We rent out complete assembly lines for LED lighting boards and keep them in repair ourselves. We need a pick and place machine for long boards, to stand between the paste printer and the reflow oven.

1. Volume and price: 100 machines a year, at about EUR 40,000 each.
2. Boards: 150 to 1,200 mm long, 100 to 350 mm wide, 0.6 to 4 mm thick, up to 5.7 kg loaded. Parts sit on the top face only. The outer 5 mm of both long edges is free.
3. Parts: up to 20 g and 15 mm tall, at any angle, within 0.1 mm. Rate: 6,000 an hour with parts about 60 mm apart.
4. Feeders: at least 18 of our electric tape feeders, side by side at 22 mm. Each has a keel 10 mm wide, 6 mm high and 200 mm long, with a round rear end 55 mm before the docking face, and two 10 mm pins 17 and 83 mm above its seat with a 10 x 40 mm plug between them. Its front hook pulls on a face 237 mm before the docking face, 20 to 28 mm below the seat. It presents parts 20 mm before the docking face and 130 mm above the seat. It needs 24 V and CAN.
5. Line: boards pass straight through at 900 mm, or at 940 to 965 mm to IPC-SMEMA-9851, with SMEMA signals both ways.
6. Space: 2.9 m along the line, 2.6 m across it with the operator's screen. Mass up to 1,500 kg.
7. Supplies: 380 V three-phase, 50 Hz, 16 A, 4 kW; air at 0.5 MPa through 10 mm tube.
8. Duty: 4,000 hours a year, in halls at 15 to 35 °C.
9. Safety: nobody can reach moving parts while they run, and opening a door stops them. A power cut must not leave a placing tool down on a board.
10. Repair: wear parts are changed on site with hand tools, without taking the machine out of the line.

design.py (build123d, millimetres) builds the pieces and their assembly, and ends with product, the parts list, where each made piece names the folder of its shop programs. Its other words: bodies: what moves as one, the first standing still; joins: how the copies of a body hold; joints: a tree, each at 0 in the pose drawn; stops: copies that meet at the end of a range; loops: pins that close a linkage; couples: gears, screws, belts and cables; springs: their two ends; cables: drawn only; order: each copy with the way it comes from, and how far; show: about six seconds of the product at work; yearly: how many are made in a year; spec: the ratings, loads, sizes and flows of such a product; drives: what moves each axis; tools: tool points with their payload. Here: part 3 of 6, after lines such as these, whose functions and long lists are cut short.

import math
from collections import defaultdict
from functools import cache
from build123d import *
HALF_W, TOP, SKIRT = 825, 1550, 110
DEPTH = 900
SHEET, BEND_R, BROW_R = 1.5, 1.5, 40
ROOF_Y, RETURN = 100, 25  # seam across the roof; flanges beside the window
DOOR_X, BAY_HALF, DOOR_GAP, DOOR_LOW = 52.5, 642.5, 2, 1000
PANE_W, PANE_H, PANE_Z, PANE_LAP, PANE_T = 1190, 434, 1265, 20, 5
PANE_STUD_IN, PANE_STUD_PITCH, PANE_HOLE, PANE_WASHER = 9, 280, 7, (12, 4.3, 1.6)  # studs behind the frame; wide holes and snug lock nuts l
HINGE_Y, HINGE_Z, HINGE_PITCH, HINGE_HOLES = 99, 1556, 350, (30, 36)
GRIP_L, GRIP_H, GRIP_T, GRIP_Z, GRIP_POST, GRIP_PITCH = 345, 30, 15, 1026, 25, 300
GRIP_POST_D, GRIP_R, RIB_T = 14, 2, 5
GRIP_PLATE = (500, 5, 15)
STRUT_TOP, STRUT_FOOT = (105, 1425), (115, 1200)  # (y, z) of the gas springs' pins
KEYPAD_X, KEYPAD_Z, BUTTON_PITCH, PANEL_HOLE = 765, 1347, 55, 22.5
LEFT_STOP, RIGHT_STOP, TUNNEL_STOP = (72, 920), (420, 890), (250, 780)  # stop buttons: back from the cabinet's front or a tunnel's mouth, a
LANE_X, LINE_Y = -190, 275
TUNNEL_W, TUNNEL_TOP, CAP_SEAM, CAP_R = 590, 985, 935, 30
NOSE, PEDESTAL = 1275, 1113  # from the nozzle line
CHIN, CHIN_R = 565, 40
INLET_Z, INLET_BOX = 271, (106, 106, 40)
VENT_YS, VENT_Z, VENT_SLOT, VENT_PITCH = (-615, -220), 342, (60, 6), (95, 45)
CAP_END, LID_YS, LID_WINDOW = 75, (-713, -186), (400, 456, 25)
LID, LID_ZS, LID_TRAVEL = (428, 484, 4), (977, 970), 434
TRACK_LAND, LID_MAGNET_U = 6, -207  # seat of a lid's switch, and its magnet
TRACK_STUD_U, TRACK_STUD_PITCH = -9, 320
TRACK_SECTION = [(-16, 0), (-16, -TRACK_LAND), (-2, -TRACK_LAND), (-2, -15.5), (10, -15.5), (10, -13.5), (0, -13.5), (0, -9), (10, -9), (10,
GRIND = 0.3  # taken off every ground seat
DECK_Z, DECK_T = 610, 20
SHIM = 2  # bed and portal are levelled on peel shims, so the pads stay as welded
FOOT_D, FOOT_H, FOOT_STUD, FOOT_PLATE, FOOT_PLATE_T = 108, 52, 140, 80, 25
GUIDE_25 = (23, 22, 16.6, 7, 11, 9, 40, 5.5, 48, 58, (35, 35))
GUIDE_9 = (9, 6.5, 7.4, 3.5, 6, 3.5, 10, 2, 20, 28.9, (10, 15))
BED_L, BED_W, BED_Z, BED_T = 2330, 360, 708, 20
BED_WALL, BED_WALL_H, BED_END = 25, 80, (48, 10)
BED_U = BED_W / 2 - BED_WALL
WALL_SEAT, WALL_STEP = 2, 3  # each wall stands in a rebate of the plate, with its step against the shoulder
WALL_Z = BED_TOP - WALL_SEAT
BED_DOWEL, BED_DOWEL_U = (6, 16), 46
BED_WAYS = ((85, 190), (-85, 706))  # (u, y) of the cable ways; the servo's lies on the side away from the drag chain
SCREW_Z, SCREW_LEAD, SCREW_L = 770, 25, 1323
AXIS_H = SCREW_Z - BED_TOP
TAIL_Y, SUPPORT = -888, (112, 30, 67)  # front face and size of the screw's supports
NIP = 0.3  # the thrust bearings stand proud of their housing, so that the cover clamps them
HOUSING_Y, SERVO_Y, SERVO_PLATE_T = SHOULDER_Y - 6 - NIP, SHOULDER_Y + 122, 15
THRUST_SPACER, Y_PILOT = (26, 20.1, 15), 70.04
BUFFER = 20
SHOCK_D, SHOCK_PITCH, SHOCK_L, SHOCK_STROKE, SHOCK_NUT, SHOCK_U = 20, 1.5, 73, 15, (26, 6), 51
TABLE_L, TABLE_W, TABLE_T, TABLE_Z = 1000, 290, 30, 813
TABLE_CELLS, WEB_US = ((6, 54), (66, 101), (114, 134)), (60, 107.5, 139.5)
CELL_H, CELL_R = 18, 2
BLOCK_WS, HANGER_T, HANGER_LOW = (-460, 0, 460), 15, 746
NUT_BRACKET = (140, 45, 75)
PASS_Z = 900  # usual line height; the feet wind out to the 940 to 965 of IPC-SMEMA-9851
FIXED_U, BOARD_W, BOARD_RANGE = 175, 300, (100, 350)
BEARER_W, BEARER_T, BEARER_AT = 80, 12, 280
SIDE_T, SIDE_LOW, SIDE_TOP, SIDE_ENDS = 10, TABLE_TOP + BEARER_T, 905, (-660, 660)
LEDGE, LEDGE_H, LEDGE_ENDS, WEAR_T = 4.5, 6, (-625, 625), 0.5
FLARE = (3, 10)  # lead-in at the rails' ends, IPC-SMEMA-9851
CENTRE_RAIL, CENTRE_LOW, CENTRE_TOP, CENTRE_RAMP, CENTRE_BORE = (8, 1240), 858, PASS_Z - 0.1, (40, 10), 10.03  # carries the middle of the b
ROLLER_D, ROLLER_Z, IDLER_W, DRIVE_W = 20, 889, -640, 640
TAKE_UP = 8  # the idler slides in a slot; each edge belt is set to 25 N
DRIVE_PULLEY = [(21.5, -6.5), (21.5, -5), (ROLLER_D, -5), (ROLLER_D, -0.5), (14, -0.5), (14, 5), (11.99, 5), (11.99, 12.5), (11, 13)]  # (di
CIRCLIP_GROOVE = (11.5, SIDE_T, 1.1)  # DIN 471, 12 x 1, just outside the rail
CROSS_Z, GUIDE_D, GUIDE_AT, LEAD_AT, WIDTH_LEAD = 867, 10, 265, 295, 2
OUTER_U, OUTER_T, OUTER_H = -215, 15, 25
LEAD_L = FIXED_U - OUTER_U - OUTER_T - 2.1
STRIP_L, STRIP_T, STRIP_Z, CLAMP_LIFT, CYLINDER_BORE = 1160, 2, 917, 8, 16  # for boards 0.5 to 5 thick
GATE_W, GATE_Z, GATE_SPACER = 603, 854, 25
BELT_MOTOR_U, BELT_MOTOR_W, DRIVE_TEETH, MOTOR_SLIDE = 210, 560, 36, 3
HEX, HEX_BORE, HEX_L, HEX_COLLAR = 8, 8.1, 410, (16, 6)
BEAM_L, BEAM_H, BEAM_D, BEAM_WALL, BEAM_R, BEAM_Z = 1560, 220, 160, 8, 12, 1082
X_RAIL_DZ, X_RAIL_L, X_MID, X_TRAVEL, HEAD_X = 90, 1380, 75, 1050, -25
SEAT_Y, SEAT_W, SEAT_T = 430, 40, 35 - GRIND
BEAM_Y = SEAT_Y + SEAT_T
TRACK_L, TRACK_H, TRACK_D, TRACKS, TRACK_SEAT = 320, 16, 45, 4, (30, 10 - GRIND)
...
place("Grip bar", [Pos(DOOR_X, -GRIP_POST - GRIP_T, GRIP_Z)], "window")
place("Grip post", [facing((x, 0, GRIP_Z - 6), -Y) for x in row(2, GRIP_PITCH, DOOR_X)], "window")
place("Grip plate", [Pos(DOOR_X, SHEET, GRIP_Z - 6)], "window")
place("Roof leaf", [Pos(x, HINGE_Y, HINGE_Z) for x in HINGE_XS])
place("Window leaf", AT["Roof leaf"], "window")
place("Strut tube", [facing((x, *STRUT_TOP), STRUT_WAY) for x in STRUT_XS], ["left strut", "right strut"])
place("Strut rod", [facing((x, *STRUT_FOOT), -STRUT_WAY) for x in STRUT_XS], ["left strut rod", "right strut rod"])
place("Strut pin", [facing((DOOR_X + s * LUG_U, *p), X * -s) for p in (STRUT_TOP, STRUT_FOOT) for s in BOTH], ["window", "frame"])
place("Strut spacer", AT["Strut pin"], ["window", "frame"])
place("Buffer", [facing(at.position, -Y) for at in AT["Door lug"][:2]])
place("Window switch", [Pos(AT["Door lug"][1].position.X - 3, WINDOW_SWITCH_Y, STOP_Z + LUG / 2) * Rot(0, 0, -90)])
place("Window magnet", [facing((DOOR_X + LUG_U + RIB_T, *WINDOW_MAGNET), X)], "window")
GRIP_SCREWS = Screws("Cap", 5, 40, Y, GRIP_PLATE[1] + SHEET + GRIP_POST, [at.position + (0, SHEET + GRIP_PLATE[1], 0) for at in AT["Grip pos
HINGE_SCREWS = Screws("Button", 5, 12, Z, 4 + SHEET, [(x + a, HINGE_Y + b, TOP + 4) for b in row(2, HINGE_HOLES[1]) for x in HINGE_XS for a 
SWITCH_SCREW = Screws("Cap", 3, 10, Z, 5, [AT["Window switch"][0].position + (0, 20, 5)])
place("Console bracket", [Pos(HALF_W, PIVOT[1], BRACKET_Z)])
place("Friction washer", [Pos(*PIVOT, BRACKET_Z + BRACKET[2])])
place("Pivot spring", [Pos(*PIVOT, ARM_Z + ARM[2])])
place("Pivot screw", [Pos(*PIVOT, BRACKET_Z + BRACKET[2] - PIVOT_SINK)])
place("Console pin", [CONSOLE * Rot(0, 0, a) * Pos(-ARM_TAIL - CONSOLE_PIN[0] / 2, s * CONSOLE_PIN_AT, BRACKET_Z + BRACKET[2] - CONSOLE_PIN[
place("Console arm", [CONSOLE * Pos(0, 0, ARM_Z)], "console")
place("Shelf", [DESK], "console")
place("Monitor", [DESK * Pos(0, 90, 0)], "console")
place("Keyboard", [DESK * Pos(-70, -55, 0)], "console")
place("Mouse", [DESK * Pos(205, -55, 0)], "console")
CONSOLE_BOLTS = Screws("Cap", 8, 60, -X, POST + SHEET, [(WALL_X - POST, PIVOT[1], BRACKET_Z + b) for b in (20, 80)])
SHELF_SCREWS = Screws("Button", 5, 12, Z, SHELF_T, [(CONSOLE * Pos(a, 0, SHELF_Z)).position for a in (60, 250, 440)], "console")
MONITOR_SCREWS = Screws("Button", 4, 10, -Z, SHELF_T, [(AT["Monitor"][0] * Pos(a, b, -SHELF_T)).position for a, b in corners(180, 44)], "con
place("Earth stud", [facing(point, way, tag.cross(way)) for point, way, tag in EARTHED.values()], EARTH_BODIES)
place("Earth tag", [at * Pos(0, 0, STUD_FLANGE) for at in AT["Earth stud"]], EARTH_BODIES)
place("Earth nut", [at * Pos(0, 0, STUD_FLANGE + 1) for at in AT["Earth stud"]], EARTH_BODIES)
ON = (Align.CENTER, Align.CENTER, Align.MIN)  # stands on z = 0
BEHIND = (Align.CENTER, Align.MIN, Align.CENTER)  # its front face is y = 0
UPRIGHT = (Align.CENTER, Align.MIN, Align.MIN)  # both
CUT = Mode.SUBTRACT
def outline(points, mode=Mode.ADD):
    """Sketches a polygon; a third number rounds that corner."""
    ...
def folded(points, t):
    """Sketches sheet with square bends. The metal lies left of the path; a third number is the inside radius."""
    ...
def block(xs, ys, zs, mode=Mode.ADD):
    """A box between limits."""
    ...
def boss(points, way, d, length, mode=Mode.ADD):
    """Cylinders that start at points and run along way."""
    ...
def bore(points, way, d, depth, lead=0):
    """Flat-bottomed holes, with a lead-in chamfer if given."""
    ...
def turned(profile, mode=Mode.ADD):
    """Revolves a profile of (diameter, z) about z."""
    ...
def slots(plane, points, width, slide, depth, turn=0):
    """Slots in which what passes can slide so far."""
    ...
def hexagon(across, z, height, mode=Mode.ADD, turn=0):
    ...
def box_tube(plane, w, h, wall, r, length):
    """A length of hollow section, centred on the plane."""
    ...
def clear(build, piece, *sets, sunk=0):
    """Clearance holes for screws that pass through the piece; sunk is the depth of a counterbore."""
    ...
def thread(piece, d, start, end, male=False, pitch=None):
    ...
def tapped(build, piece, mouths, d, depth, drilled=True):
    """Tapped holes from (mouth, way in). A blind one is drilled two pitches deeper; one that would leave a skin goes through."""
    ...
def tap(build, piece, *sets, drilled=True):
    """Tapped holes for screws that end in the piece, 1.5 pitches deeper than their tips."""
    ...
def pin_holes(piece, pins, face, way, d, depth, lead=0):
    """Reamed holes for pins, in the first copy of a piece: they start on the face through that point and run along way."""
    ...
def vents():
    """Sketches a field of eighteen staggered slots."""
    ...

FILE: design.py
@cache
def make_pedestal_plate():
    with BuildPart() as plate:
        with BuildSketch(Plane.XZ):
            Rectangle(TUNNEL_W, CHIN - SKIRT, align=(Align.CENTER, Align.MIN))
            with Locations((0, INLET_Z - SKIRT)):
                RectangleRounded(INLET_BOX[0] - 2 * SHEET, INLET_BOX[1] - 2 * SHEET, 3, mode=CUT)
        extrude(amount=-SHEET)
        clear(plate, "Pedestal plate", PEDESTAL_SCREWS)
    return plate.part


def tunnel_side(length, vent_ys, button=True):
    step, chin, top = NOSE - PEDESTAL, CHIN + SHEET - SKIRT, CAP_SEAM - SKIRT
    with BuildSketch(Plane.YZ) as blank:
        outline([(step, 0), (length, 0), (length, top), (0, top), (0, chin, CHIN_R - SHEET), (step, chin)])
        with Locations(*[(y - NOSE_Y, VENT_Z - SKIRT) for y in vent_ys]):
            vents()
        if button:
            with Locations((TUNNEL_STOP[0], TUNNEL_STOP[1] - SKIRT)):
                Circle(PANEL_HOLE / 2, mode=CUT)
    extrude(blank.sketch, amount=SHEET)


@cache
def make_front_tunnel_side():
    with BuildPart() as side:
        tunnel_side(-NOSE_Y, VENT_YS, button=False)
        clear(side, "Front tunnel side", FLANK_SCREWS)
    return side.part


@cache
def make_button_side():  # the front tunnel's left side, with a stop button
    with BuildPart() as side:
        tunnel_side(-NOSE_Y, VENT_YS)
        clear(side, "Button side", FLANK_SCREWS)
    return side.part


@cache
def make_rear_tunnel_side():
    with BuildPart() as side:
        tunnel_side(TAIL_END - DEPTH, VENT_YS[:1])
    return side.part


@cache
def make_front_cant_rail():
    with BuildPart() as rail:
        Box(10, SHEET - NOSE_Y, 35, align=BEHIND)
        tap(rail, "Front cant rail", CANT_SCREWS)
    return rail.part


@cache
def make_rear_cant_rail():
    with BuildPart() as rail:
        Box(10, TAIL_END - DEPTH + SHEET, 35, align=BEHIND)
        tap(rail, "Rear cant rail", CANT_SCREWS)
    return rail.part


def tunnel_cap(length):
    half, skirt = TUNNEL_W / 2, CAP_SEAM - TUNNEL_TOP
    with BuildSketch(Plane.XZ) as section:
        folded([(half, skirt), (half, 0, CAP_R - SHEET), (-half, 0, CAP_R - SHEET), (-half, skirt)], SHEET)
    extrude(section.sketch, amount=-length)

@cache
def make_front_cap():
    with BuildPart() as cap:
        tunnel_cap(CAP_END - NOSE_Y)
        with BuildSketch(), Locations(*[(0, y - NOSE_Y) for y in LID_YS]):
            RectangleRounded(*LID_WINDOW)
        extrude(amount=-SHEET, mode=CUT)
        clear(cap, "Front cap", CAP_SCREWS)
    return cap.part


@cache
def make_rear_cap():
    with BuildPart() as cap:
        tunnel_cap(TAIL_END - DEPTH + 32)
        clear(cap, "Rear cap", CAP_SCREWS)
    return cap.part


@cache
def make_cap_bar():
    with BuildPart() as bar:
        Box(TUNNEL_W - 2 * CAP_R, 6, 20, align=BEHIND)
        tap(bar, "Cap bar", NOSE_SCREWS)
    return bar.part


@cache
def make_lid_track():  # twin sliding-door track
    with BuildPart() as track:
        with BuildSketch(Plane.XZ):
            outline(TRACK_SECTION)
        extrude(amount=520, both=True)
        bore([(TRACK_STUD_U, y, 0) for y in row(4, TRACK_STUD_PITCH)], -Z, 6, TRACK_LAND)
        tap(track, "Lid track", LID_SWITCH_SCREWS)
    return track.part


@cache
def make_lid():
    with BuildPart() as lid:
        with BuildSketch():
            RectangleRounded(*LID[:2], 5)
            with Locations((LID_MAGNET_U, 0)):
                Circle(6.2 / 2, mode=CUT)
        extrude(amount=LID[2])
        clear(lid, "Lid", PULL_SCREWS)
    return lid.part


# ---------------------------------------------------------------- window
@cache
def make_window_frame():
    with BuildPart() as frame:
        with BuildSketch(Plane.YZ):
            folded([(ROOF_Y - DOOR_GAP, TOP - DOOR_LOW), (0, TOP - DOOR_LOW, BROW_R - SHEET), (0, 0), (16, 0)], SHEET)
        extrude(amount=BAY_HALF - DOOR_GAP, both=True)
        with BuildSketch(Plane.XZ), Locations((0, PANE_Z - DOOR_LOW)):
            RectangleRounded(PANE_W, PANE_H, 10)
        extrude(amount=-SHEET, mode=CUT)
        clear(frame, "Window frame", GRIP_SCREWS, HINGE_SCREWS)
    return frame.part


@cache
def make_window_rib():
    top, pin = TOP - SHEET - DOOR_LOW, STRUT_TOP[1] - DOOR_LOW
    with BuildPart() as rib:
        with BuildSketch(Plane.YZ):
            outline([(SHEET, 5), (30, 5, 5), (30, pin - 90, 30), (STRUT_TOP[0] + 15, pin - 18, 10), (STRUT_TOP[0] + 15, pin + 20, 10),
                     (88, pin + 55, 20), (88, top), (SHEET, top, BROW_R - SHEET)])
            with Locations((STRUT_TOP[0], pin)):
                Circle(5 / 2, mode=CUT)  # M5
        extrude(amount=RIB_T)
    return rib.part


@cache
def make_hinge_bar():
    with BuildPart() as bar:
        Box(3 * HINGE_PITCH + 100, 25, 6, align=ON)
        tap(bar, "Hinge bar", HINGE_SCREWS)
    return bar.part


@cache
def make_pane():
    with BuildPart() as pane:
        with BuildSketch():
            RectangleRounded(PANE_W + 2 * PANE_LAP, PANE_H + 2 * PANE_LAP, 10)
            with Locations(*PANE_STUDS):
                Circle(PANE_HOLE / 2, mode=CUT)
        extrude(amount=PANE_T)
    return pane.part


@cache
def make_grip_plate():  # backs the sheet behind the handle
    with BuildPart() as plate:
        Box(*GRIP_PLATE, align=BEHIND)
        clear(plate, "Grip plate", GRIP_SCREWS)
    return plate.part


@cache
def make_grip_bar():
    with BuildPart() as bar:
        Box(GRIP_L, GRIP_T, GRIP_H, align=BEHIND)
        fillet(bar.edges().filter_by(Axis.X), GRIP_R)
        tap(bar, "Grip bar", GRIP_SCREWS)
    return bar.part


@cache
def make_grip_post():
    with BuildPart() as post:
        Cylinder(GRIP_POST_D / 2, GRIP_POST, align=ON)
        Hole(METRIC[5][1] / 2)
    return post.part

# ---------------------------------------------------------------- console
@cache
def make_console_bracket():
    with BuildPart() as bracket:
        Box(*BRACKET, align=(Align.MIN, Align.CENTER, Align.MIN))
        fillet(bracket.edges().filter_by(Axis.Z), BRACKET_R)
        bore([(PIVOT[0] - HALF_W, 0, BRACKET[2])], -Z, PIVOT_BORE, PIVOT_SINK, lead=0.5)
        tapped(bracket, "Console bracket", [((PIVOT[0] - HALF_W, 0, BRACKET[2] - PIVOT_SINK), -Z)], 12, 21)
        tap(bracket, "Console bracket", CONSOLE_BOLTS)
        pin_holes("Console bracket", AT["Console pin"], (0, 0, BRACKET[2]), -Z, CONSOLE_PIN[0] - TIGHT, CONSOLE_PIN[1] / 2 + 1)
    return bracket.part


@cache
def make_console_arm():
    with BuildPart() as arm:
        with Locations((ARM[0] / 2 - ARM_TAIL, 0, 0)):
            Box(*ARM, align=ON)
        Hole(PIVOT_BORE / 2)
        tap(arm, "Console arm", SHELF_SCREWS)
    return arm.part


@cache
def make_shelf():
    half = SHELF[1] / 2
    with BuildPart() as shelf:
        with BuildSketch(Plane.YZ):
            folded([(half, -SHELF[2]), (half, 0), (-half, 0), (-half, -SHELF[2])], SHELF_T)
        extrude(amount=SHELF[0] / 2, both=True)
        clear(shelf, "Shelf", SHELF_SCREWS, MONITOR_SCREWS)
    return shelf.part


# ---------------------------------------------------------------- electrical trays
@cache
def make_drive_tray():
    with BuildPart() as tray:
        with BuildSketch():
            RectangleRounded(*TRAY, 10)
        extrude(amount=TRAY_T)
        clear(tray, "Drive tray", TRAY_SCREWS)
        tap(tray, "Drive tray", UNIT_SCREWS, DIN_SCREWS, IO_SCREWS)
    return tray.part


@cache
def make_computer_tray():
    with BuildPart() as tray:
        with BuildSketch():
            RectangleRounded(*TRAY, 10)
        extrude(amount=TRAY_T)
        clear(tray, "Computer tray", TRAY_SCREWS)
        tap(tray, "Computer tray", UNIT_SCREWS)
    return tray.part


# ---------------------------------------------------------------- Y axis
@cache
def make_bed_plate():
    with BuildPart() as plate:
        Box(BED_W, BED_L, BED_T, align=ON)
        for s in BOTH:
            block((s * (BED_U - WALL_STEP), s * BED_W / 2), (-BED_L / 2, BED_L / 2), (BED_T - WALL_SEAT, BED_T), CUT)
        bore([(u, y - LINE_Y, 0) for u, y in BED_WAYS], Z, 44, BED_T)
        pin_holes("Bed plate", AT["Bed dowel"], (0, 0, BED_T), -Z, BED_DOWEL[0] - TIGHT, BED_T)
        clear(plate, "Bed plate", BED_BOLTS)
        tap(plate, "Bed plate", SUPPORT_BOLTS, SERVO_PLATE_BOLTS, LIMIT_SCREWS)
    return plate.part


@cache
def make_bed_wall():
    shoulder = SCREW_Z - WALL_Z - GUIDE_25[0] / 2  # the rail lies on it
    with BuildPart() as wall:
        with BuildSketch(Plane.XZ):
            outline([(-BED_WALL, 0), (WALL_STEP, 0), (WALL_STEP, shoulder), (0, shoulder), (0, BED_WALL_H), (-BED_WALL, BED_WALL_H)])
        extrude(amount=BED_L / 2 - BED_END[1], both=True)
        clear(wall, "Bed wall", BED_BOLTS, sunk=4)
        tap(wall, "Bed wall", Y_RAIL_SCREWS, BED_END_SCREWS)
    return wall.part


@cache
def make_bed_end():
    with BuildPart() as end:
        Box(*BED_END, BED_WALL_H - WALL_SEAT, align=ON)
        clear(end, "Bed end", BED_END_SCREWS)
    return end.part


@cache
def make_hanger():
    with BuildPart() as hanger:
        Box(HANGER_T, GUIDE_25[9], TABLE_Z - HANGER_LOW, align=ON)
        clear(hanger, "Hanger", HANGER_SCREWS)
        tap(hanger, "Hanger", TABLE_SCREWS)
    return hanger.part


@cache
def make_table():
    with BuildPart() as table:
        with BuildSketch(Plane.XZ):
            Rectangle(TABLE_W, TABLE_T, align=(Align.CENTER, Align.MIN))
            for a, b in TABLE_CELLS:
                with Locations(*[(s * (a + b) / 2, TABLE_T / 2) for s in BOTH]):
                    RectangleRounded(b - a, CELL_H, CELL_R, mode=CUT)
        extrude(amount=TABLE_L / 2, both=True)
        clear(table, "Table", TABLE_SCREWS)
        tap(table, "Table", BEARER_SCREWS, BOARD_SENSOR_SCREWS, TABLE_UNIT_SCREWS)
    return table.part


@cache
def make_nut_bracket():
    w, t, h = NUT_BRACKET
    with BuildPart() as bracket:
        block((-w / 2, w / 2), (0, t), (TABLE_Z - SCREW_Z - h, TABLE_Z - SCREW_Z))
        bore([(0, t, 0)], -Y, 47.5, t, lead=0.5)
        bore([(s * SHOCK_U, 0, 0) for s in BOTH], Y, SHOCK_D, t)  # M20 x 1.5
        tap(bracket, "Nut bracket", NUT_SCREWS, TABLE_SCREWS)
    return bracket.part


def bed_dowel_holes(thickness):
    """Reamed seats of the two dowels that put a block on the screw's line."""
    bore([(s * BED_DOWEL_U, thickness / 2, 0) for s in BOTH], Z, BED_DOWEL[0] + TIGHT, BED_DOWEL[1] / 2 + 2, lead=0.3)


@cache
def make_tail_support():
    with BuildPart() as support:
        Box(*SUPPORT, align=UPRIGHT)
        block((-3, 3), (0, 3), (0, SUPPORT[2]), CUT)
        bore([(0, SUPPORT[1], AXIS_H)], -Y, BEARINGS["6004"][2], 18, lead=0.5)  # 6004 seat, H7; the outer ring floats
        clear(support, "Tail support", SUPPORT_BOLTS)
        bed_dowel_holes(SUPPORT[1])
    return support.part


@cache
def make_thrust_housing():
    with BuildPart() as housing:
        Box(*SUPPORT, align=UPRIGHT)
        bore([(0, SUPPORT[1], AXIS_H)], -Y, BEARINGS["6004"][2], 2 * BEARINGS["6004"][3] - NIP, lead=0.5)  # seat of two 7004, H7
        bore([(0, 0, AXIS_H)], Y, 35, SUPPORT[1])
        clear(housing, "Thrust housing", SUPPORT_BOLTS)
        tap(housing, "Thrust housing", COVER_SCREWS)
        bed_dowel_holes(SUPPORT[1])
    return housing.part


@cache
def make_thrust_cover():
    with BuildPart() as cover:
        with BuildSketch():
            RectangleRounded(56, 48, 5)
            Circle(35 / 2, mode=CUT)
        extrude(amount=8)
        clear(cover, "Thrust cover", COVER_SCREWS)
    return cover.part


@cache
def make_thrust_spacer():
    with BuildPart() as spacer:
        Cylinder(THRUST_SPACER[0] / 2, THRUST_SPACER[2], align=ON)
        Hole(THRUST_SPACER[1] / 2)
    return spacer.part


@cache
def make_servo_plate():  # 80 mm servo flange: pilot 70, bolt circle 90
    with BuildPart() as plate:
        with BuildSketch(Plane.XZ):
            outline([(-70, 0), (70, 0), (70, 32), (42, 32, 7), (42, 82, 4), (-42, 82, 4), (-42, 32, 7), (-70, 32)])
        extrude(amount=-SERVO_PLATE_T)
        bore([(0, SERVO_PLATE_T, AXIS_H)], -Y, Y_PILOT, SERVO_PLATE_T, lead=0.5)
        clear(plate, "Servo plate", SERVO_PLATE_BOLTS)
        tap(plate, "Servo plate", SERVO_SCREWS)
        bed_dowel_holes(SERVO_PLATE_T)
    return plate.part


@cache
def make_chain_arm():
    with BuildPart() as arm:
        with BuildSketch(), Locations((62, 0)):
            RectangleRounded(*CHAIN_ARM[:2], 4)
        extrude(amount=CHAIN_ARM[2])
        clear(arm, "Chain arm", TABLE_UNIT_SCREWS, Y_CHAIN_TOP_SCREWS)
    return arm.part


# ---------------------------------------------------------------- conveyor
@cache
def make_bearer():
    with BuildPart() as bearer:
        block((OUTER_U, FIXED_U + SIDE_T), (-BEARER_W / 2, BEARER_W / 2), (0, BEARER_T))
        clear(bearer, "Bearer", BEARER_SCREWS, sunk=6)
        clear(bearer, "Bearer", FIXED_RAIL_SCREWS)
        tap(bearer, "Bearer", OUTER_POST_SCREWS)
    return bearer.part


@cache
def make_outer_post():
    with BuildPart() as post:
        Box(OUTER_T, BEARER_W, OUTER_H, align=ON)
        bore([(OUTER_T / 2, w - BEARER_AT, CROSS_Z - SIDE_LOW) for w in (GUIDE_AT, LEAD_AT)], -X, GUIDE_D, OUTER_T, lead=0.4)
        clear(post, "Outer post", OUTER_POST_SCREWS)
        tap(post, "Outer post", GUIDE_SET_SCREWS)
    return post.part


def board_rail(build, piece, out, low, guide_d, lead_d):
    """A board rail whose inner face is x = 0, with its belt ledge and the seats of both pulleys."""
    belt, roller, cross = PASS_Z - 1 - WEAR_T - SIDE_LOW, ROLLER_Z - SIDE_LOW, CROSS_Z - SIDE_LOW
    block((0, out * SIDE_T), SIDE_ENDS, (low, SIDE_TOP - SIDE_LOW))
    block((0, -out * LEDGE), LEDGE_ENDS, (belt - LEDGE_H, belt))
    with BuildSketch(Plane.XY.offset(belt)) as flares:
        for end, e in zip(SIDE_ENDS, BOTH):
            outline([(0, end), (out * FLARE[0], end), (0, end - e * FLARE[1])])
    extrude(flares.sketch, amount=SIDE_TOP - SIDE_LOW, mode=CUT)
    bore([(out * SIDE_T, DRIVE_W, roller)], X * -out, BEARINGS["6801"][2] - TIGHT, 5, lead=0.3)  # 6801 seat
    bore([(0, DRIVE_W, roller)], X * out, 18.5, SIDE_T)
    bore([(0, s * GUIDE_AT, cross) for s in BOTH], X * out, guide_d, SIDE_T, lead=0.3)
    bore([(0, s * LEAD_AT, cross) for s in BOTH], X * out, lead_d, SIDE_T, lead=0.3)
    slots(Plane.YZ, [(IDLER_W, roller)], METRIC[5][1], TAKE_UP, out * SIDE_T)
    tap(build, piece, CYLINDER_SCREWS)


@cache
def make_fixed_rail():
    with BuildPart() as rail:
        board_rail(rail, "Fixed rail", 1, 0, GUIDE_D, GUIDE_D)
        tap(rail, "Fixed rail", FIXED_RAIL_SCREWS, GATE_SCREWS, BELT_BRACKET_SCREWS, WIDTH_IDLER_SCREW)
    return rail.part


@cache
def make_moving_rail():
    with BuildPart() as rail:
        board_rail(rail, "Moving rail", -1, 1, GUIDE_D + 2, 14.5)
        tap(rail, "Moving rail", LEAD_NUT_SCREWS)
    return rail.part


@cache
def make_centre_rail():  # slides on the width guides, and is set under the middle of the board
    (t, length), (ramp, drop) = CENTRE_RAIL, CENTRE_RAMP
    half, top, cross = length / 2, CENTRE_TOP - CENTRE_LOW, CROSS_Z - CENTRE_LOW
    with BuildPart() as rail:
        with BuildSketch(Plane.YZ):
            outline([(-half, 0), (half, 0), (half, top - drop), (half - ramp, top), (ramp - half, top), (-half, top - drop)])
        extrude(amount=t / 2, both=True)
        bore([(t / 2, s * GUIDE_AT, cross) for s in BOTH], -X, CENTRE_BORE, t, lead=0.3)
        bore([(t / 2, s * LEAD_AT, cross) for s in BOTH], -X, 11, t)  # the lead screws pass
        bore([(0, s * GUIDE_AT, top) for s in BOTH], -Z, METRIC[4][1], CENTRE_TOP - CENTRE_SET_SCREWS.points[0].Z)
        tap(rail, "Centre rail", CENTRE_SET_SCREWS)
    return rail.part


@cache
def make_wear_strip():
    with BuildPart() as strip:
        block((-LEDGE / 2, LEDGE / 2), LEDGE_ENDS, (0, WEAR_T))
    return strip.part


@cache
def make_drive_pulley():
    d, z, width = CIRCLIP_GROOVE
    with BuildPart() as pulley:
        turned([(0, DRIVE_PULLEY[0][1]), *DRIVE_PULLEY, (0, DRIVE_PULLEY[-1][1])])
        turned([(d, z), (13, z), (13, z + width), (d, z + width)], CUT)
        hexagon(HEX_BORE, -10, 30, CUT)
    return pulley.part


@cache
def make_hex_shaft():
    with BuildPart() as shaft:
        hexagon(HEX, 0, HEX_L)
    return shaft.part


@cache
def make_belt_motor_bracket():  # NEMA 17 face: pilot 22, holes 31 square
    reach = BELT_MOTOR_U - FIXED_U - SIDE_T
    with BuildPart() as bracket:
        with BuildSketch():
            outline([(0, -45), (reach, -45), (reach, 23), (reach - 5, 23), (reach - 5, -25), (0, -25)])
        extrude(amount=39 / 2, both=True)  # under the clamp strip
        slots(Plane.YZ.offset(reach), [(0, 0)], 22.5, MOTOR_SLIDE, -5)  # the motor slides to tension its belt
        slots(Plane.YZ.offset(reach), corners(31, 31), METRIC[3][1], MOTOR_SLIDE, -5)
        clear(bracket, "Belt motor bracket", BELT_BRACKET_SCREWS, sunk=7)
    return bracket.part


@cache
def make_clamp_strip():
    with BuildPart() as strip:
        with BuildSketch(Plane.XZ):
            folded([(30, STRIP_T), (-4, STRIP_T), (-4, PASS_Z + CLAMP_LIFT - STRIP_Z)], STRIP_T)
        extrude(amount=STRIP_L / 2, both=True)
        clear(strip, "Clamp strip", STRIP_SCREWS)
    return strip.part


@cache
def make_stop_spacer():
    with BuildPart() as spacer:
        Box(GATE_SPACER, 36, 14)
        clear(spacer, "Stop spacer", GATE_SCREWS)
    return spacer.part


# ---------------------------------------------------------------- X axis
@cache
def make_column_pad():
    with BuildPart() as pad:
        Box(*SOLE[:2], SOLE_Z - SHIM - DECK_Z, align=ON)
        tap(pad, "Column pad", SOLE_BOLTS)
        bore([(0, SOLE_PIN_Y, 0)], Z, SOLE_DOWEL - 1.5 * TIGHT, SOLE[2])
    return pad.part


@cache
def make_sole_plate():
    with BuildPart() as sole:
        Box(*SOLE, align=ON)
        clear(sole, "Sole plate", SOLE_BOLTS)
        bore([(0, SOLE_PIN_Y, 0)], Z, SOLE_DOWEL + SOLE_PLAY, SOLE[2])
    return sole.part


@cache
def make_column():
    with BuildPart() as column:
        box_tube(Plane.XY, COLUMN, COLUMN, BEAM_WALL, BEAM_R, BEAM_Z - BEAM_H / 2 - SOLE_Z - SOLE[2])
        bore([(0, COLUMN / 2, 0)], -Y, 7, BEAM_WALL)  # vent
    return column.part


@cache
def make_beam():
    with BuildPart() as beam:
        box_tube(Plane.YZ, BEAM_D, BEAM_H, BEAM_WALL, BEAM_R, BEAM_L)
        tap(beam, "Beam", X_STOP_SCREWS, LIMIT_SCREWS, X_CHAIN_FOOT_SCREWS)
    return beam.part


@cache
def make_rail_seat():
    with BuildPart() as seat:
        block((-X_RAIL_L / 2, X_RAIL_L / 2), (0, SEAT_T), (-SEAT_W / 2, SEAT_W / 2 - GRIND))  # the top edge is ground for the scale
        tap(seat, "Rail seat", X_RAIL_SCREWS)
        pin_holes("Rail seat", AT["Rail pin"][:6], (0, 0, 0), Y, DATUM_PIN[0] - TIGHT, DATUM_PIN[1] - PIN_PROUD + 1)
    return seat.part


@cache
def make_magnet_seat():
    with BuildPart() as seat:
        Box(TRACKS * TRACK_L, TRACK_SEAT[1], TRACK_SEAT[0], align=BEHIND)
        tap(seat, "Magnet seat", TRACK_SCREWS)
        pin_holes("Magnet seat", AT["Track pin"], (0, 0, 0), Y, DATUM_PIN[0] - TIGHT, TRACK_SEAT[1])
    return seat.part


@cache
def make_x_stop():
    with BuildPart() as stop:
        Box(*X_STOP, align=BEHIND)
        clear(stop, "X stop", X_STOP_SCREWS)
        bore([(-X_STOP[0] / 2, X_SHOCK_Y - BEAM_Y + X_STOP[1], 0)], X, SHOCK_D, X_STOP[0])  # M20 x 1.5
    return stop.part


@cache
def make_striker():
    with BuildPart() as striker:
        Box(*STRIKER, align=UPRIGHT)
        with Locations((0, 0, BEAM_Z - STRIKER_Z)):  # 1 clear of the coil
            Box(COIL[0] + 2, COIL[1], COIL[2] + 2, align=BEHIND, mode=CUT)
        tap(striker, "Striker", STRIKER_SCREWS)
    return striker.part


def head_dowel_holes(d, thickness):
    """Reamed seats of the dowel and the diamond pin that locate the head on its carriage."""
    bore([(at.position.X - HEAD_X, 0, at.position.Z - AT["Head back"][0].position.Z) for at in HEAD_PINS], Y, d, thickness, lead=0.3)


@cache
def make_carriage_plate():
    with BuildPart() as plate:
        Box(*CARRIAGE, align=BEHIND)
        fillet(plate.edges().filter_by(Axis.Y), 5)
        clear(plate, "Carriage plate", X_BLOCK_SCREWS, COIL_SCREWS, STRIKER_SCREWS, READ_HEAD_SCREWS, sunk=6)
        tap(plate, "Carriage plate", HEAD_SCREWS)
        head_dowel_holes(HEAD_DOWEL - TIGHT, CARRIAGE[1])
        pin_holes("Carriage plate", COIL_PINS + X_BLOCK_PINS, (0, 0, 0), Y, DATUM_PIN[0] - TIGHT, CARRIAGE[1])
    return plate.part


# ---------------------------------------------------------------- head
@cache
def make_head_back():
    with BuildPart() as back:
        with BuildSketch(Plane.XZ):
            RectangleRounded(CARRIAGE[0], CARRIAGE[2], 5)
            RectangleRounded(210, 170, 20, mode=CUT)
        extrude(amount=-BACK_T)
        clear(back, "Head back", HEAD_SCREWS)
        clear(back, "Head back", BACK_SCREWS, sunk=6)
        head_dowel_holes(HEAD_DOWEL + TIGHT, BACK_T)
    return back.part


@cache
def make_head_cheek():
    top = HEAD_TOP - BLOCK_Z
    with BuildPart() as cheek:
        with BuildSketch(Plane.YZ):
            outline([(-30, 0, 5), (BACK_V, 0), (BACK_V, 200), (50, top), (-30, top)])
            with Locations((68, 105)):
                RectangleRounded(30, 150, 10, mode=CUT)
            with Locations((2, 155)):
                RectangleRounded(36, 130, 10, mode=CUT)
        extrude(amount=CHEEK_T / 2, both=True)
        clear(cheek, "Head cheek", CHEEK_SCREWS)
        tap(cheek, "Head cheek", BACK_SCREWS, CREST_SCREWS, MARK_CAMERA_SCREWS)
    return cheek.part


@cache
def make_z_plate():
    with BuildPart() as plate:
        Box(2 * CHEEK_U, Z_PLATE_T, HEAD_TOP - BLOCK_Z, align=UPRIGHT)
        bore([(p.X - HEAD_X, 0, p.Z - BLOCK_Z) for p in Z_MOTORS], Y, Z_PILOT, Z_PLATE_T)  # 40 mm servo flange: pilot 30, bolt circle 46
        clear(plate, "Z plate", Z_SERVO_SCREWS, BLOCK_SCREWS)
        tap(plate, "Z plate", Z_RAIL_SCREWS, SENSOR_BOARD_SCREWS, CHEEK_SCREWS)
        with BuildSketch(Plane.XZ), Locations([(u, Z_IDLER_Z - BLOCK_Z) for u in SPINDLE_US]):  # the idlers slide to tension the belts
            SlotOverall(*IDLER_SLOT, rotation=90)
        extrude(amount=-Z_PLATE_T, mode=CUT)
    return plate.part


@cache
def make_spindle_block():
    step, ledge = BLOCK_LEDGE[0], BLOCK_H - BLOCK_LEDGE[1]
    with BuildPart() as body:
        with BuildSketch(Plane.YZ):
            outline([(step, -BLOCK_LIP), (Z_PLATE_V, -BLOCK_LIP), (Z_PLATE_V, BLOCK_H), (CHEEK_V, BLOCK_H), (CHEEK_V, ledge), (step, ledge)])
        extrude(amount=CHEEK_U, both=True)
        bore([(u, 0, 0) for u in SPINDLE_US], -Z, 17, BLOCK_LIP)
        bore([(u, 0, BLOCK_H) for u in SPINDLE_US], -Z, BEARINGS["6800"][2] - TIGHT, BLOCK_H, lead=0.3)  # seat of two 6800 and their spacer
        slots(Plane.XY.offset(ledge), [(u, R_MOTOR_V) for u in R_MOTOR_US], 22.5, R_SLIDE, BLOCK_LEDGE[1], 90)  # NEMA 11: pilot 22, holes 23 square
        slots(Plane.XY.offset(ledge), [(p.X - HEAD_X, p.Y - LINE_Y) for p in R_MOTOR_SCREWS.points], 3.2, R_SLIDE, BLOCK_LEDGE[1], 90)
        tap(body, "Spindle block", BLOCK_SCREWS, CHEEK_SCREWS)
    return body.part


@cache
def make_bearing_spacer():
    with BuildPart() as spacer:
        Cylinder(BEARING_SPACER[0] / 2, BEARING_SPACER[2], align=ON)
        Hole(BEARING_SPACER[1] / 2)
    return spacer.part


@cache
def make_inner_spacer():
    with BuildPart() as spacer:
        Cylinder(INNER_SPACER[0] / 2, INNER_SPACER[2], align=ON)
        Hole(INNER_SPACER[1] / 2)
    return spacer.part


@cache
def make_spline_sleeve():
    with BuildPart() as sleeve:
        turned([(SLEEVE_BORE, -CUP_L), *SLEEVE, (SLEEVE_BORE, SLEEVE_L)])
        bore([(0, 0, -CUP_L)], Z, CUP_BORE, SPLINE_NUT[1], lead=0.4)  # the spline nut is bonded in
    return sleeve.part


@cache
def make_nozzle_holder():
    with BuildPart() as holder:
        turned([(NOZZLE_SHANK[0], 0), *HOLDER, (NOZZLE_SHANK[0], HOLDER_L)])  # M5 for the nozzle
        bore([(0, 0, HOLDER_L)], -Z, HOLDER_BORE, HOLDER_SEAT, lead=0.4)
        tap(holder, "Nozzle holder", HOLDER_SET_SCREWS)
    return holder.part


@cache
def make_return_spring():
    with BuildPart() as spring:
        Cylinder(SPRING["outer"] / 2, SPRING["fitted_length"], align=ON)
        Hole(SPRING["outer"] / 2 - SPRING["wire"])
    return spring.part


@cache
def make_slider():
    seat = Z_PLATE_V - GUIDE_9[6]
    with BuildPart() as slider:
        with BuildSketch(Plane.YZ):
            outline([(-SLIDER_NOSE, 0), (seat, 0), (seat, SLIDER_FOOT), (TAIL_V[1], SLIDER_FOOT), (TAIL_V[1], SLIDER_H), (TAIL_V[0], SLIDER_H),
                     (TAIL_V[0], SLIDER_FOOT - 5), (seat - 7.5, SLIDER_FOOT - 5), (seat - 7.5, SLIDER_ARM), (-SLIDER_NOSE, SLIDER_ARM)])
        extrude(amount=SLIDER_W / 2, both=True)
        bore([(0, 0, 0)], Z, SWIVEL_SEAT, 5, lead=0.3)  # 686 seat, M7
        bore([(0, 0, 0)], Z, SEAL_D, 8)  # seal seat
        bore([(0, 0, 0)], Z, 7, 18)  # vacuum chamber
        tapped(slider, "Slider", [((0, -SLIDER_NOSE, SLIDER_PORT), Y)], 5, 8, drilled=False)
        bore([(0, TAIL_V[0], SENSOR_Z - SLIDER_Z)], Y, 4.1, 2)  # magnet
        clear(slider, "Slider", SLIDER_SCREWS)
        clear(slider, "Slider", CLAMP_SCREWS, sunk=2)
    return slider.part

@cache
def make_head_crest():
    half, top, tongue = CHEEK_U + CHEEK_T + 4, CREST_TOP - HEAD_TOP, X_CHAIN_Y + X_CHAIN_CELLS[-1][1] - LINE_Y - CREST_V
    with BuildPart() as crest:
        with BuildSketch(Plane.YZ):
            folded([(-50, 0), (CREST_T, 0), (CREST_T, top), (tongue, top)], CREST_T)
        extrude(amount=half, both=True)
        with BuildSketch(Plane.XY.offset(top)):  # the top narrows to the arm that tows the chain
            for s in BOTH:
                outline([(s * half, 30), (s * half, tongue), (X_CHAIN_U + s * 20, tongue)])
        extrude(amount=CREST_T, mode=CUT)
        with BuildSketch(Plane.XZ), Locations((0, top / 2)):  # cable way
            SlotOverall(36, 10, rotation=90)
        extrude(amount=-CREST_T, mode=CUT)
        clear(crest, "Head crest", CREST_SCREWS, X_CHAIN_TOP_SCREWS)
        tap(crest, "Head crest", HEAD_BOARD_SCREWS, HEAD_BOX_SCREWS)
    return crest.part


def circuit_board(size, holes):
    with BuildSketch() as blank:
        Rectangle(*size)
        with Locations(*holes):
            Circle(PCB_HOLE / 2, mode=CUT)
    extrude(blank.sketch, amount=PCB_T)


@cache
def make_driver_board():
    with BuildPart() as board:
        circuit_board(DRIVER_PCB, corners(*DRIVER_HOLES))
    return board.part


@cache
def make_io_board():
    with BuildPart() as board:
        circuit_board(IO_PCB, corners(*IO_HOLES))
    return board.part


@cache
def make_sensor_board():
    with BuildPart() as board:
        circuit_board(SENSOR_PCB, corners(*SENSOR_HOLES))
    return board.part


BACKPLANE_HOLES = [(x, y) for x in row(4, FEEDER_HOLES[0]) for y in row(2, FEEDER_HOLES[1])]


@cache
def make_feeder_backplane():
    with BuildPart() as board:
        circuit_board(FEEDER_PCB, BACKPLANE_HOLES)
    return board.part


# ---------------------------------------------------------------- feeder bank
@cache
def make_bank_leg():
    height = BANK_Z - BANK_T - DECK_Z
    with BuildPart() as leg:
        with BuildSketch(Plane.XZ):
            outline([(0, 0), (LEG_FOOT[0], 0), LEG_FOOT, (LEG_T, LEG_FOOT[1]), (LEG_T, height), (0, height)])
        extrude(amount=LEG_L / 2, both=True)
        clear(leg, "Bank leg", LEG_BOLTS)
        tap(leg, "Bank leg", BASE_SCREWS, BANK_CLAMP_SCREWS, STRAP_SCREWS)
    return leg.part


@cache
def make_feeder_base():
    with BuildPart() as base:
        Box(BANK_W, BANK_YS[1] - BANK_YS[0], BANK_T, align=UPRIGHT)
        with BuildSketch(Plane.XY.offset(BANK_T)), GridLocations(PITCH, 1, SLOTS, 1):  # open toward the front
            SlotOverall(2 * SLOT_L, SLOT_W, rotation=90)
        extrude(amount=-SLOT_DEPTH, mode=CUT)
        with BuildSketch(), Locations((0, LINE_Y - BANK_YS[0])):
            RectangleRounded(*TAPE_WAY)
        extrude(amount=BANK_T, mode=CUT)
        clear(base, "Feeder base", BASE_SCREWS, sunk=7)
        clear(base, "Feeder base", UPRIGHT_SCREWS)
        tap(base, "Feeder base", BANK_CLAMP_SCREWS, LATCH_SCREWS, CHUTE_SCREWS, STRAP_SCREWS)
    return base.part


@cache
def make_feeder_upright():
    with BuildPart() as upright:
        with BuildSketch(Plane.XZ):
            Rectangle(BANK_W, UPRIGHT_H, align=(Align.CENTER, Align.MIN))
            with Locations((0, PORT_Z)), GridLocations(PITCH, 1, SLOTS, 1):
                SlotOverall(PORT[1], PORT[0], rotation=90, mode=CUT)  # the feeder's plug
                with GridLocations(1, PIN_PITCH, 1, 2):
                    Circle(10 / 2, mode=CUT)  # its locating pins
        extrude(amount=-UPRIGHT_T)
        tap(upright, "Feeder upright", UPRIGHT_SCREWS, BACKPLANE_SCREWS)
    return upright.part


@cache
def make_bank_clamp():
    with BuildPart() as clamp:
        Box(20, 40, 84)
        clear(clamp, "Bank clamp", BANK_CLAMP_SCREWS)
    return clamp.part


@cache
def make_bank_strap():
    with BuildPart() as strap:
        with BuildSketch():
            RectangleRounded(*STRAP[:2], 2)
        extrude(amount=STRAP[2])
        clear(strap, "Bank strap", STRAP_SCREWS)
    return strap.part


@cache
def make_latch_rail():
    with BuildPart() as rail:
        Box(*LATCH_RAIL, align=ON)
        clear(rail, "Latch rail", LATCH_SCREWS)
    return rail.part


@cache
def make_tape_chute():  # hangs on the base's rear edge, and stands on the feet of the legs
    front = BANK_YS[0] + 10 - BANK_YS[1]
    with BuildPart() as chute:
        with BuildSketch(Plane.YZ):
            folded([(0, BANK_Z - 2 - CHUTE_Z), (0, 0, CHUTE_R), (front, 0), (front, DECK_Z + LEG_FOOT[1] - CHUTE_Z)], SHEET)
        extrude(amount=SLOTS * PITCH / 2, both=True)
        clear(chute, "Tape chute", CHUTE_SCREWS)
    return chute.part


@cache
def make_camera_stand():
    (near, far), (inner, outer) = STAND_XS, row(2, REJECT_W, REJECT_U)
    top, camera = TRAY_Z + 28 - DECK_Z, CAMERA_Z + 66 - DECK_Z
    with BuildPart() as stand:
        with BuildSketch(Plane.YZ.offset(near)):
            folded([(0, 60), (0, 0), (55, 0)], STAND_T)
        extrude(amount=far - near)
        with BuildSketch(Plane.XZ):  # upright, with the arm for the reject tray
            outline([(near, 60), (far, 60), (outer, 80), (outer, top, 4), (inner, top, 4), (inner, camera, 5), (near, camera, 5)])
        extrude(amount=-STAND_T)
        clear(stand, "Camera stand", STAND_BOLTS, PART_CAMERA_SCREWS)
        tap(stand, "Camera stand", REJECT_SCREWS)
    return stand.part


@cache
def make_reject_tray():
    with BuildPart() as tray:
        block(row(2, REJECT_W), (-30, 0), (0, 14))
        block(row(2, REJECT_W), (-2, 0), (0, 26))
        with BuildSketch(Plane.XY.offset(2)), Locations((0, -16)):
            RectangleRounded(REJECT_W - 4, 24, 5)
        extrude(amount=12, mode=CUT)
        clear(tray, "Reject tray", REJECT_SCREWS)
    return tray.part


# ---------------------------------------------------------------- standard parts
@cache
def make_screw(head, d, length):
    pitch, _, head_d, key = METRIC[d]
    tip = [(0, -length), (d - 1.4 * pitch, -length), (d, 0.7 * pitch - length), (d, 0)]
    with BuildPart() as screw:
        if head == "Cap":  # ISO 4762
            turned([*tip, (head_d, 0), (head_d, 0.9 * d), (0.9 * head_d, d), (0, d)])
            hexagon(key, 0.45 * d, d, CUT)
        elif head == "Button":  # ISO 7380
            turned([*tip, (1.9 * d, 0), (1.9 * d, 0.08 * d), (1.6 * d, 0.33 * d), (0.8 * d, 0.55 * d), (0, 0.55 * d)])
            hexagon({4: 2.5, 5: 3}[d], 0.15 * d, d, CUT)
        else:  # ISO 4026
            turned([*tip, (0, 0)])
            hexagon(d / 2, -d / 2, d, CUT)
    return screw.part


@cache
def make_ring(outside, inside, height):
    """Spacers, washers and seals."""
    with BuildPart() as ring:
        Cylinder(outside / 2, height, align=ON)
        Hole(inside / 2)
    return ring.part


@cache
def make_nut(d, across, height):
    with BuildPart() as nut:
        hexagon(across, 0, height)
        Hole(d / 2)
    return nut.part


@cache
def make_clinch_nut():
    with BuildPart() as nut:
        turned([(5, -0.9), (6.4, -0.9), (6.4, 0), (8.7, 0), (8.7, 2), (5, 2)])
    return nut.part


@cache
def make_dowel(d, length):
    with BuildPart() as dowel:
        Cylinder(d / 2, length, align=ON)
        chamfer(dowel.edges().filter_by(GeomType.CIRCLE), d / 10)
    return dowel.part


@cache
def make_sole_pin(relieved):
    """A pin with an M6 thread to draw it. The relieved one bears only across the beam, so the pitch of the pair is free."""
    r, land = SOLE_DOWEL / 2, 0.8
    with BuildPart() as pin:
        Cylinder(r, SOLE_PIN_L, align=ON)
        chamfer(pin.edges().filter_by(GeomType.CIRCLE), 0.5)
        if relieved:
            with BuildSketch(Plane.XY.offset(SOLE_Z - SHIM - DECK_Z)):
                Circle(r + 1)
                outline([(land, r), (-land, r), (-4, 2), (-4, -2), (-land, -r), (land, -r), (4, -2), (4, 2)], CUT)
            extrude(amount=SOLE_PIN_L, mode=CUT)
        bore([(0, 0, SOLE_PIN_L)], -Z, 6, 10)
    return pin.part


@cache
def make_diamond_pin(d, length, proud):
    """Pressed in with its lands square to the line to its round fellow: it sets the angle, and leaves the pitch of the pair free."""
    head, land, w = d - DIAMOND_PLAY, DIAMOND_LAND / 2, d * DIAMOND_RELIEF / 2
    rise = math.sqrt((head / 2) ** 2 - land ** 2)
    with BuildPart() as pin:
        turned([(0, 0), (head - 1, 0), (head, 0.5), (head, proud), (d, proud), (d, length - 0.5), (d - 1, length), (0, length)])
        with BuildSketch():
            for s in BOTH:
                outline([(s * a, s * b) for a, b in ((land, rise), (w, land), (w, -land), (land, -rise), (d, -d), (d, d))])
        extrude(amount=proud, mode=CUT)
    return pin.part


@cache
def make_pulley_circlip():
    lugs = [(7.2, s * 2.2, 0) for s in BOTH]
    with BuildPart() as clip:
        Cylinder(15.1 / 2, 1, align=ON)
        boss(lugs, Z, 3.3, 1)
        bore(lugs, Z, 1.7, 1)
        Hole(CIRCLIP_GROOVE[0] / 2)
        block((0, 10), (-0.7, 0.7), (0, 1), CUT)
    return clip.part


@cache
def make_grommet(d, wall):
    with BuildPart() as grommet:
        turned([(d - 5, -2), (d + 1, -2), (d + 3, 0), (d, 0), (d, wall), (d + 5, wall), (d + 5, wall + 2, 1), (d - 5, wall + 2)])
    return grommet.part


@cache
def make_lock_nut(d, across, flats, height):
    with BuildPart() as nut:
        hexagon(across, 0, flats)
        Cylinder(across / 2 - 0.25, height, align=ON)
        Hole(d / 2)
    return nut.part


@cache
def make_earth_stud():
    with BuildPart() as stud:
        turned([(0, 0), (14, 0), (14, STUD_FLANGE), (5, STUD_FLANGE), (5, 12), (0, 12)])
    thread("Earth stud", 5, (0, 0, STUD_FLANGE), (0, 0, 12), male=True)
    return stud.part


@cache
def make_weld_stud(piece, d):  # ISO 13918, 12 long
    with BuildPart() as stud:
        turned([(0, 0), (d + 1.5, 0), (d + 1.5, 0.8), (d, 0.8), (d, 12), (0, 12)])
    thread(piece, d, (0, 0, 0.8), (0, 0, 12), male=True)
    return stud.part


@cache
def make_earth_tag():
    with BuildPart() as tag:
        Cylinder(5, 1, align=ON)
        block((-2.5, 2.5), (0, 16), (0, 1))
        boss([(0, 8, 3)], Y, 5.5, 10)
        Hole(5.3 / 2)
    return tag.part


@cache
def make_mains_plug():  # IEC 60309, 16 A, five poles
    with BuildPart() as plug:
        turned([(0, 0), (30, 0), (36, 28), (64, 60, 20), (64, 100), (56, 100), (56, 137), (51, 137), (51, 101), (0, 101)])
        with Locations((0, 0, 101)), PolarLocations(15.25, 5):
            Cylinder(2.5, 35, align=ON)
    return plug.part


def sockets(points, way, d=10):
    """Round sockets with a key, 4 high."""
    boss(points, way, d, 4)
    with Locations(*[facing(p, way) for p in points]), Locations((0, 0, 1)):
        Cylinder(d / 2 - 1, 3, align=ON, mode=CUT)
        with Locations((d / 2 - 1, 0, 0)):
            Box(3, 1.5, 3, align=ON, mode=CUT)


def make_inner_ring(size):
    d, ring, _, width = BEARINGS[size]
    return make_ring(ring, d, width)


def make_outer_ring(size):
    _, ring, outside, width = BEARINGS[size]
    return make_ring(outside, ring + 0.1, width)


@cache
def make_bush(d, outside, length, flange):
    with BuildPart() as bush:
        turned([(d + 0.06, -1), (flange, -1), (flange, 0), (outside, 0), (outside, length - 1), (d + 0.06, length - 1)])
    return bush.part


@cache
def make_shoulder_screw(piece, d, length, metric, tip, head_d, head_h):
    with BuildPart() as screw:
        turned([(0, -tip), (metric, -tip), (metric, 0), (d, 0), (d, length), (head_d, length), (head_d, length + head_h), (0, length + head_h)])
        hexagon(d / 2, length + head_h / 3, head_h, CUT)
    thread(piece, metric, (0, 0, 0), (0, 0, -tip), male=True)
    return screw.part


@cache
def make_foot():
    with BuildPart() as foot:
        turned([(0, 0), (FOOT_D, 0, 3), (FOOT_D, 18, 14), (66, FOOT_H - 6, 14), (36, FOOT_H), (20, FOOT_H), (20, FOOT_H + FOOT_STUD), (0, FOOT_H + FOOT_STUD)])
        hexagon(30, FOOT_H, 12)
    thread("Foot", 20, (0, 0, FOOT_H + 12), (0, 0, FOOT_H + FOOT_STUD), male=True, pitch=2.5)
    return foot.part


@cache
def make_buffer():
    with BuildPart() as buffer:
        turned([(0, -10), (6, -10), (6, 0), (BUFFER, 0), (BUFFER, BUFFER, 2), (0, BUFFER)])
    thread("Buffer", 6, (0, 0, 0), (0, 0, -10), male=True)
    return buffer.part


@cache
def make_shock_absorber():  # its rod is drawn fixed and fully out
    with BuildPart() as shock:
        turned([(0, -SHOCK_L), (SHOCK_D - 2, -SHOCK_L), (SHOCK_D, 1 - SHOCK_L), (SHOCK_D, -1), (SHOCK_D - 2, 0), (6, 0), (6, SHOCK_STROKE), (0, SHOCK_STROKE)])
        hexagon(6, -SHOCK_L, 4, CUT)
    thread("Shock absorber", SHOCK_D, (0, 0, 0), (0, 0, -SHOCK_L), male=True, pitch=SHOCK_PITCH)
    return shock.part


# ---------------------------------------------------------------- guides, screws, belts
def rail_section(guide, play=0, mode=Mode.ADD):
    w, waist, h = guide[0] / 2 + play, guide[2] / 2 + play, guide[1]
    side = [(w, -play), (w, 0.45 * h), (waist, 0.58 * h), (waist, 0.68 * h), (w, 0.8 * h), (w, h + play)]
    outline(side + [(-a, b) for a, b in side[::-1]], mode)


@cache
def make_guide_rail(guide, length, holes, pitch):
    with BuildPart() as rail:
        with BuildSketch(Plane.YZ):
            rail_section(guide)
        extrude(amount=length / 2, both=True)
        with Locations((0, 0, guide[1])), GridLocations(pitch, 1, holes, 1):
            CounterBoreHole(guide[3] / 2, guide[4] / 2, guide[5])
    return rail.part


def block_section(guide, less=0):
    top, gap, width = guide[6:9]
    outline([(less - width / 2, gap), (width / 2 - less, gap), (width / 2 - less, top - less), (less - width / 2, top - less)])
    rail_section(guide, 0.05, CUT)


def ball_returns(mode=Mode.ADD):
    """The two tubes that join a carriage's end caps."""
    boss([(-GUIDE_25[9] / 2, s * 18, 15) for s in BOTH], X, 6, GUIDE_25[9], mode)


@cache
def make_guide_block(piece, guide, screws):
    with BuildPart() as body:
        with BuildSketch(Plane.YZ):
            block_section(guide)
        extrude(amount=guide[9] / 2, both=True)
        if guide == GUIDE_25:
            ball_returns(CUT)
        tap(body, piece, screws, drilled=False)
    return body.part


@cache
def make_y_block_ends():
    with BuildPart() as ends:
        with BuildSketch(Plane.YZ.offset(GUIDE_25[9] / 2)):
            block_section(GUIDE_25, 1)
        extrude(amount=13)
        ball_returns()
        mirror(about=Plane.YZ)
    return ends.part


@cache
def make_ball_screw():
    with BuildPart() as screw:
        turned([(0, -78), (17, -78), (17, -53), (20, -53), (20, 0), (25, 0), (25, SCREW_L), (20, SCREW_L), (20, SCREW_L + 16), (0, SCREW_L + 16)])
    thread("Ball screw", 25, (0, 0, 0), (0, 0, SCREW_L), male=True, pitch=SCREW_LEAD)
    thread("Ball screw", 20, (0, 0, -53), (0, 0, -37), male=True, pitch=1)
    return screw.part


@cache
def make_ball_nut():
    with BuildPart() as nut:
        turned([(25.1, -12), (74, -12), (74, 0), (47, 0), (47, 44), (25.1, 44)])
        Box(80, 56, 100, mode=Mode.INTERSECT)
        clear(nut, "Ball nut", NUT_SCREWS)
    thread("Ball nut", 25, (0, 0, -12), (0, 0, 44), pitch=SCREW_LEAD)
    return nut.part


@cache
def make_y_coupling():
    with BuildPart() as coupling:
        turned([(17, 0), (44, 0), (44, 20), (38, 20), (38, 34), (44, 34), (44, 54), (19, 54), (19, 27), (17, 27)])
    return coupling.part


@cache
def make_collar(outside, length, d, hexagonal=False):
    with BuildPart() as collar:
        Cylinder(outside / 2, length, align=ON)
        if hexagonal:
            hexagon(d, 0, length, CUT)
        else:
            Hole(d / 2)
        block((0, outside), (-0.4, 0.4), (0, length), CUT)
    return collar.part


@cache
def make_lead_screw():
    with BuildPart() as screw:
        turned([(0, -32), (8, -32), (8, 0), (10, 0), (10, LEAD_L), (8, LEAD_L), (8, LEAD_L + 28), (0, LEAD_L + 28)])
    return screw.part


@cache
def make_lead_nut():
    with BuildPart() as nut:
        with BuildSketch():
            SlotOverall(36, 16)
        extrude(amount=-4)
        Cylinder(7, SIDE_T, align=ON)
        Hole(10.05 / 2)
        clear(nut, "Lead nut", LEAD_NUT_SCREWS)
    return nut.part


def set_screw_hole(piece, d, hub):
    bore([(0, 0, 3.5)], X, 3, hub)
    thread(piece, 3, (d / 2, 0, 3.5), (hub / 2, 0, 3.5))


@cache
def make_width_knob():
    with BuildPart() as knob:
        turned([(8, 0), (16, 0), (16, 8), (50, 8, 2), (50, 20, 2), (0, 20), (0, 15), (8, 15)])
        boss([(-17, 0, 20)], Z, 12, 28)  # crank handle
        set_screw_hole("Width knob", 8, 16)
    return knob.part


@cache
def make_pulley(piece, teeth, d, hexagonal=False):
    tips = teeth * BELT_PITCH / math.pi - 2 * BELT_LAND
    flange = round(tips + 3.5)
    with BuildPart() as pulley:
        turned([(d, 0), (12.5, 0), (12.5, 0.5), (flange, 0.5), (flange, 8), (tips, 8), (tips, 15), (flange, 15), (flange, PULLEY_L), (d, PULLEY_L)])
        with Locations((0, 0, PULLEY_MID)), PolarLocations(tips / 2, teeth):
            Box(1.5, 1.1, 7, mode=CUT)
        if hexagonal:
            boss([(0, 0, 0)], Z, d + 2, PULLEY_L)
            hexagon(d, 0, PULLEY_L, CUT, turn=30)
        set_screw_hole(piece, d, flange)
    return pulley.part


def wrap(centres, r, mode=Mode.ADD):
    """Sketches the shape that a cord takes round equal wheels, given counter-clockwise."""
    points, edges = [Vector(c) for c in centres], []
    for a, b, c in zip(points, points[1:] + points, (points * 2)[2:]):
        into, out = (b - a).normalized(), (c - b).normalized()
        edges.append(Edge.make_line(a + into.cross(Z) * r, b + into.cross(Z) * r))
        edges.append(Edge.make_three_point_arc(b + into.cross(Z) * r, b + (into - out).normalized() * r, b + out.cross(Z) * r))
    add(Face(Wire(edges)), mode=mode)


@cache
def make_belt(centres, inside, outside, width):
    with BuildPart() as belt:
        with BuildSketch():
            wrap(centres, outside)
            wrap(centres, inside, CUT)
        extrude(amount=width / 2, both=True)
    return belt.part


def make_timing_belt(radius, *centres):  # drawn without its teeth
    return make_belt(centres, radius - BELT_LAND, radius + BELT_BACK, BELT_W)


@cache
def make_belt_clamp():
    with BuildPart() as clamp:
        block((-4, 10), (0, 10), (-8, 8))
        block((Z_RADIUS - BELT_LAND, Z_RADIUS + BELT_BACK), (Z_BELT_V - BELT_W / 2 - TAIL_V[1], 10), (-8, 8), CUT)
        tap(clamp, "Belt clamp", CLAMP_SCREWS, drilled=False)
    return clamp.part


@cache
def make_z_idler_stud():
    with BuildPart() as stud:
        turned([(0, -15), (4, -15), (4, 0), (8, 0), (8, 7.9), (5, 7.9), (5, 14.6), (8, 14.6), (8, 17), (0, 17)])
        hexagon(2.5, 15, 2, CUT)
    thread("Z idler stud", 4, (0, 0, 0), (0, 0, -15), male=True)
    return stud.part


@cache
def make_z_idler():
    tread = 2 * (Z_RADIUS - BELT_LAND)
    with BuildPart() as idler:
        turned([(5.06, 8), (16, 8), (16, 9), (tread, 9), (tread, 16), (16, 16), (16, 17), (8.6, 17), (8.6, 14.5), (5.06, 14.5)])
    return idler.part
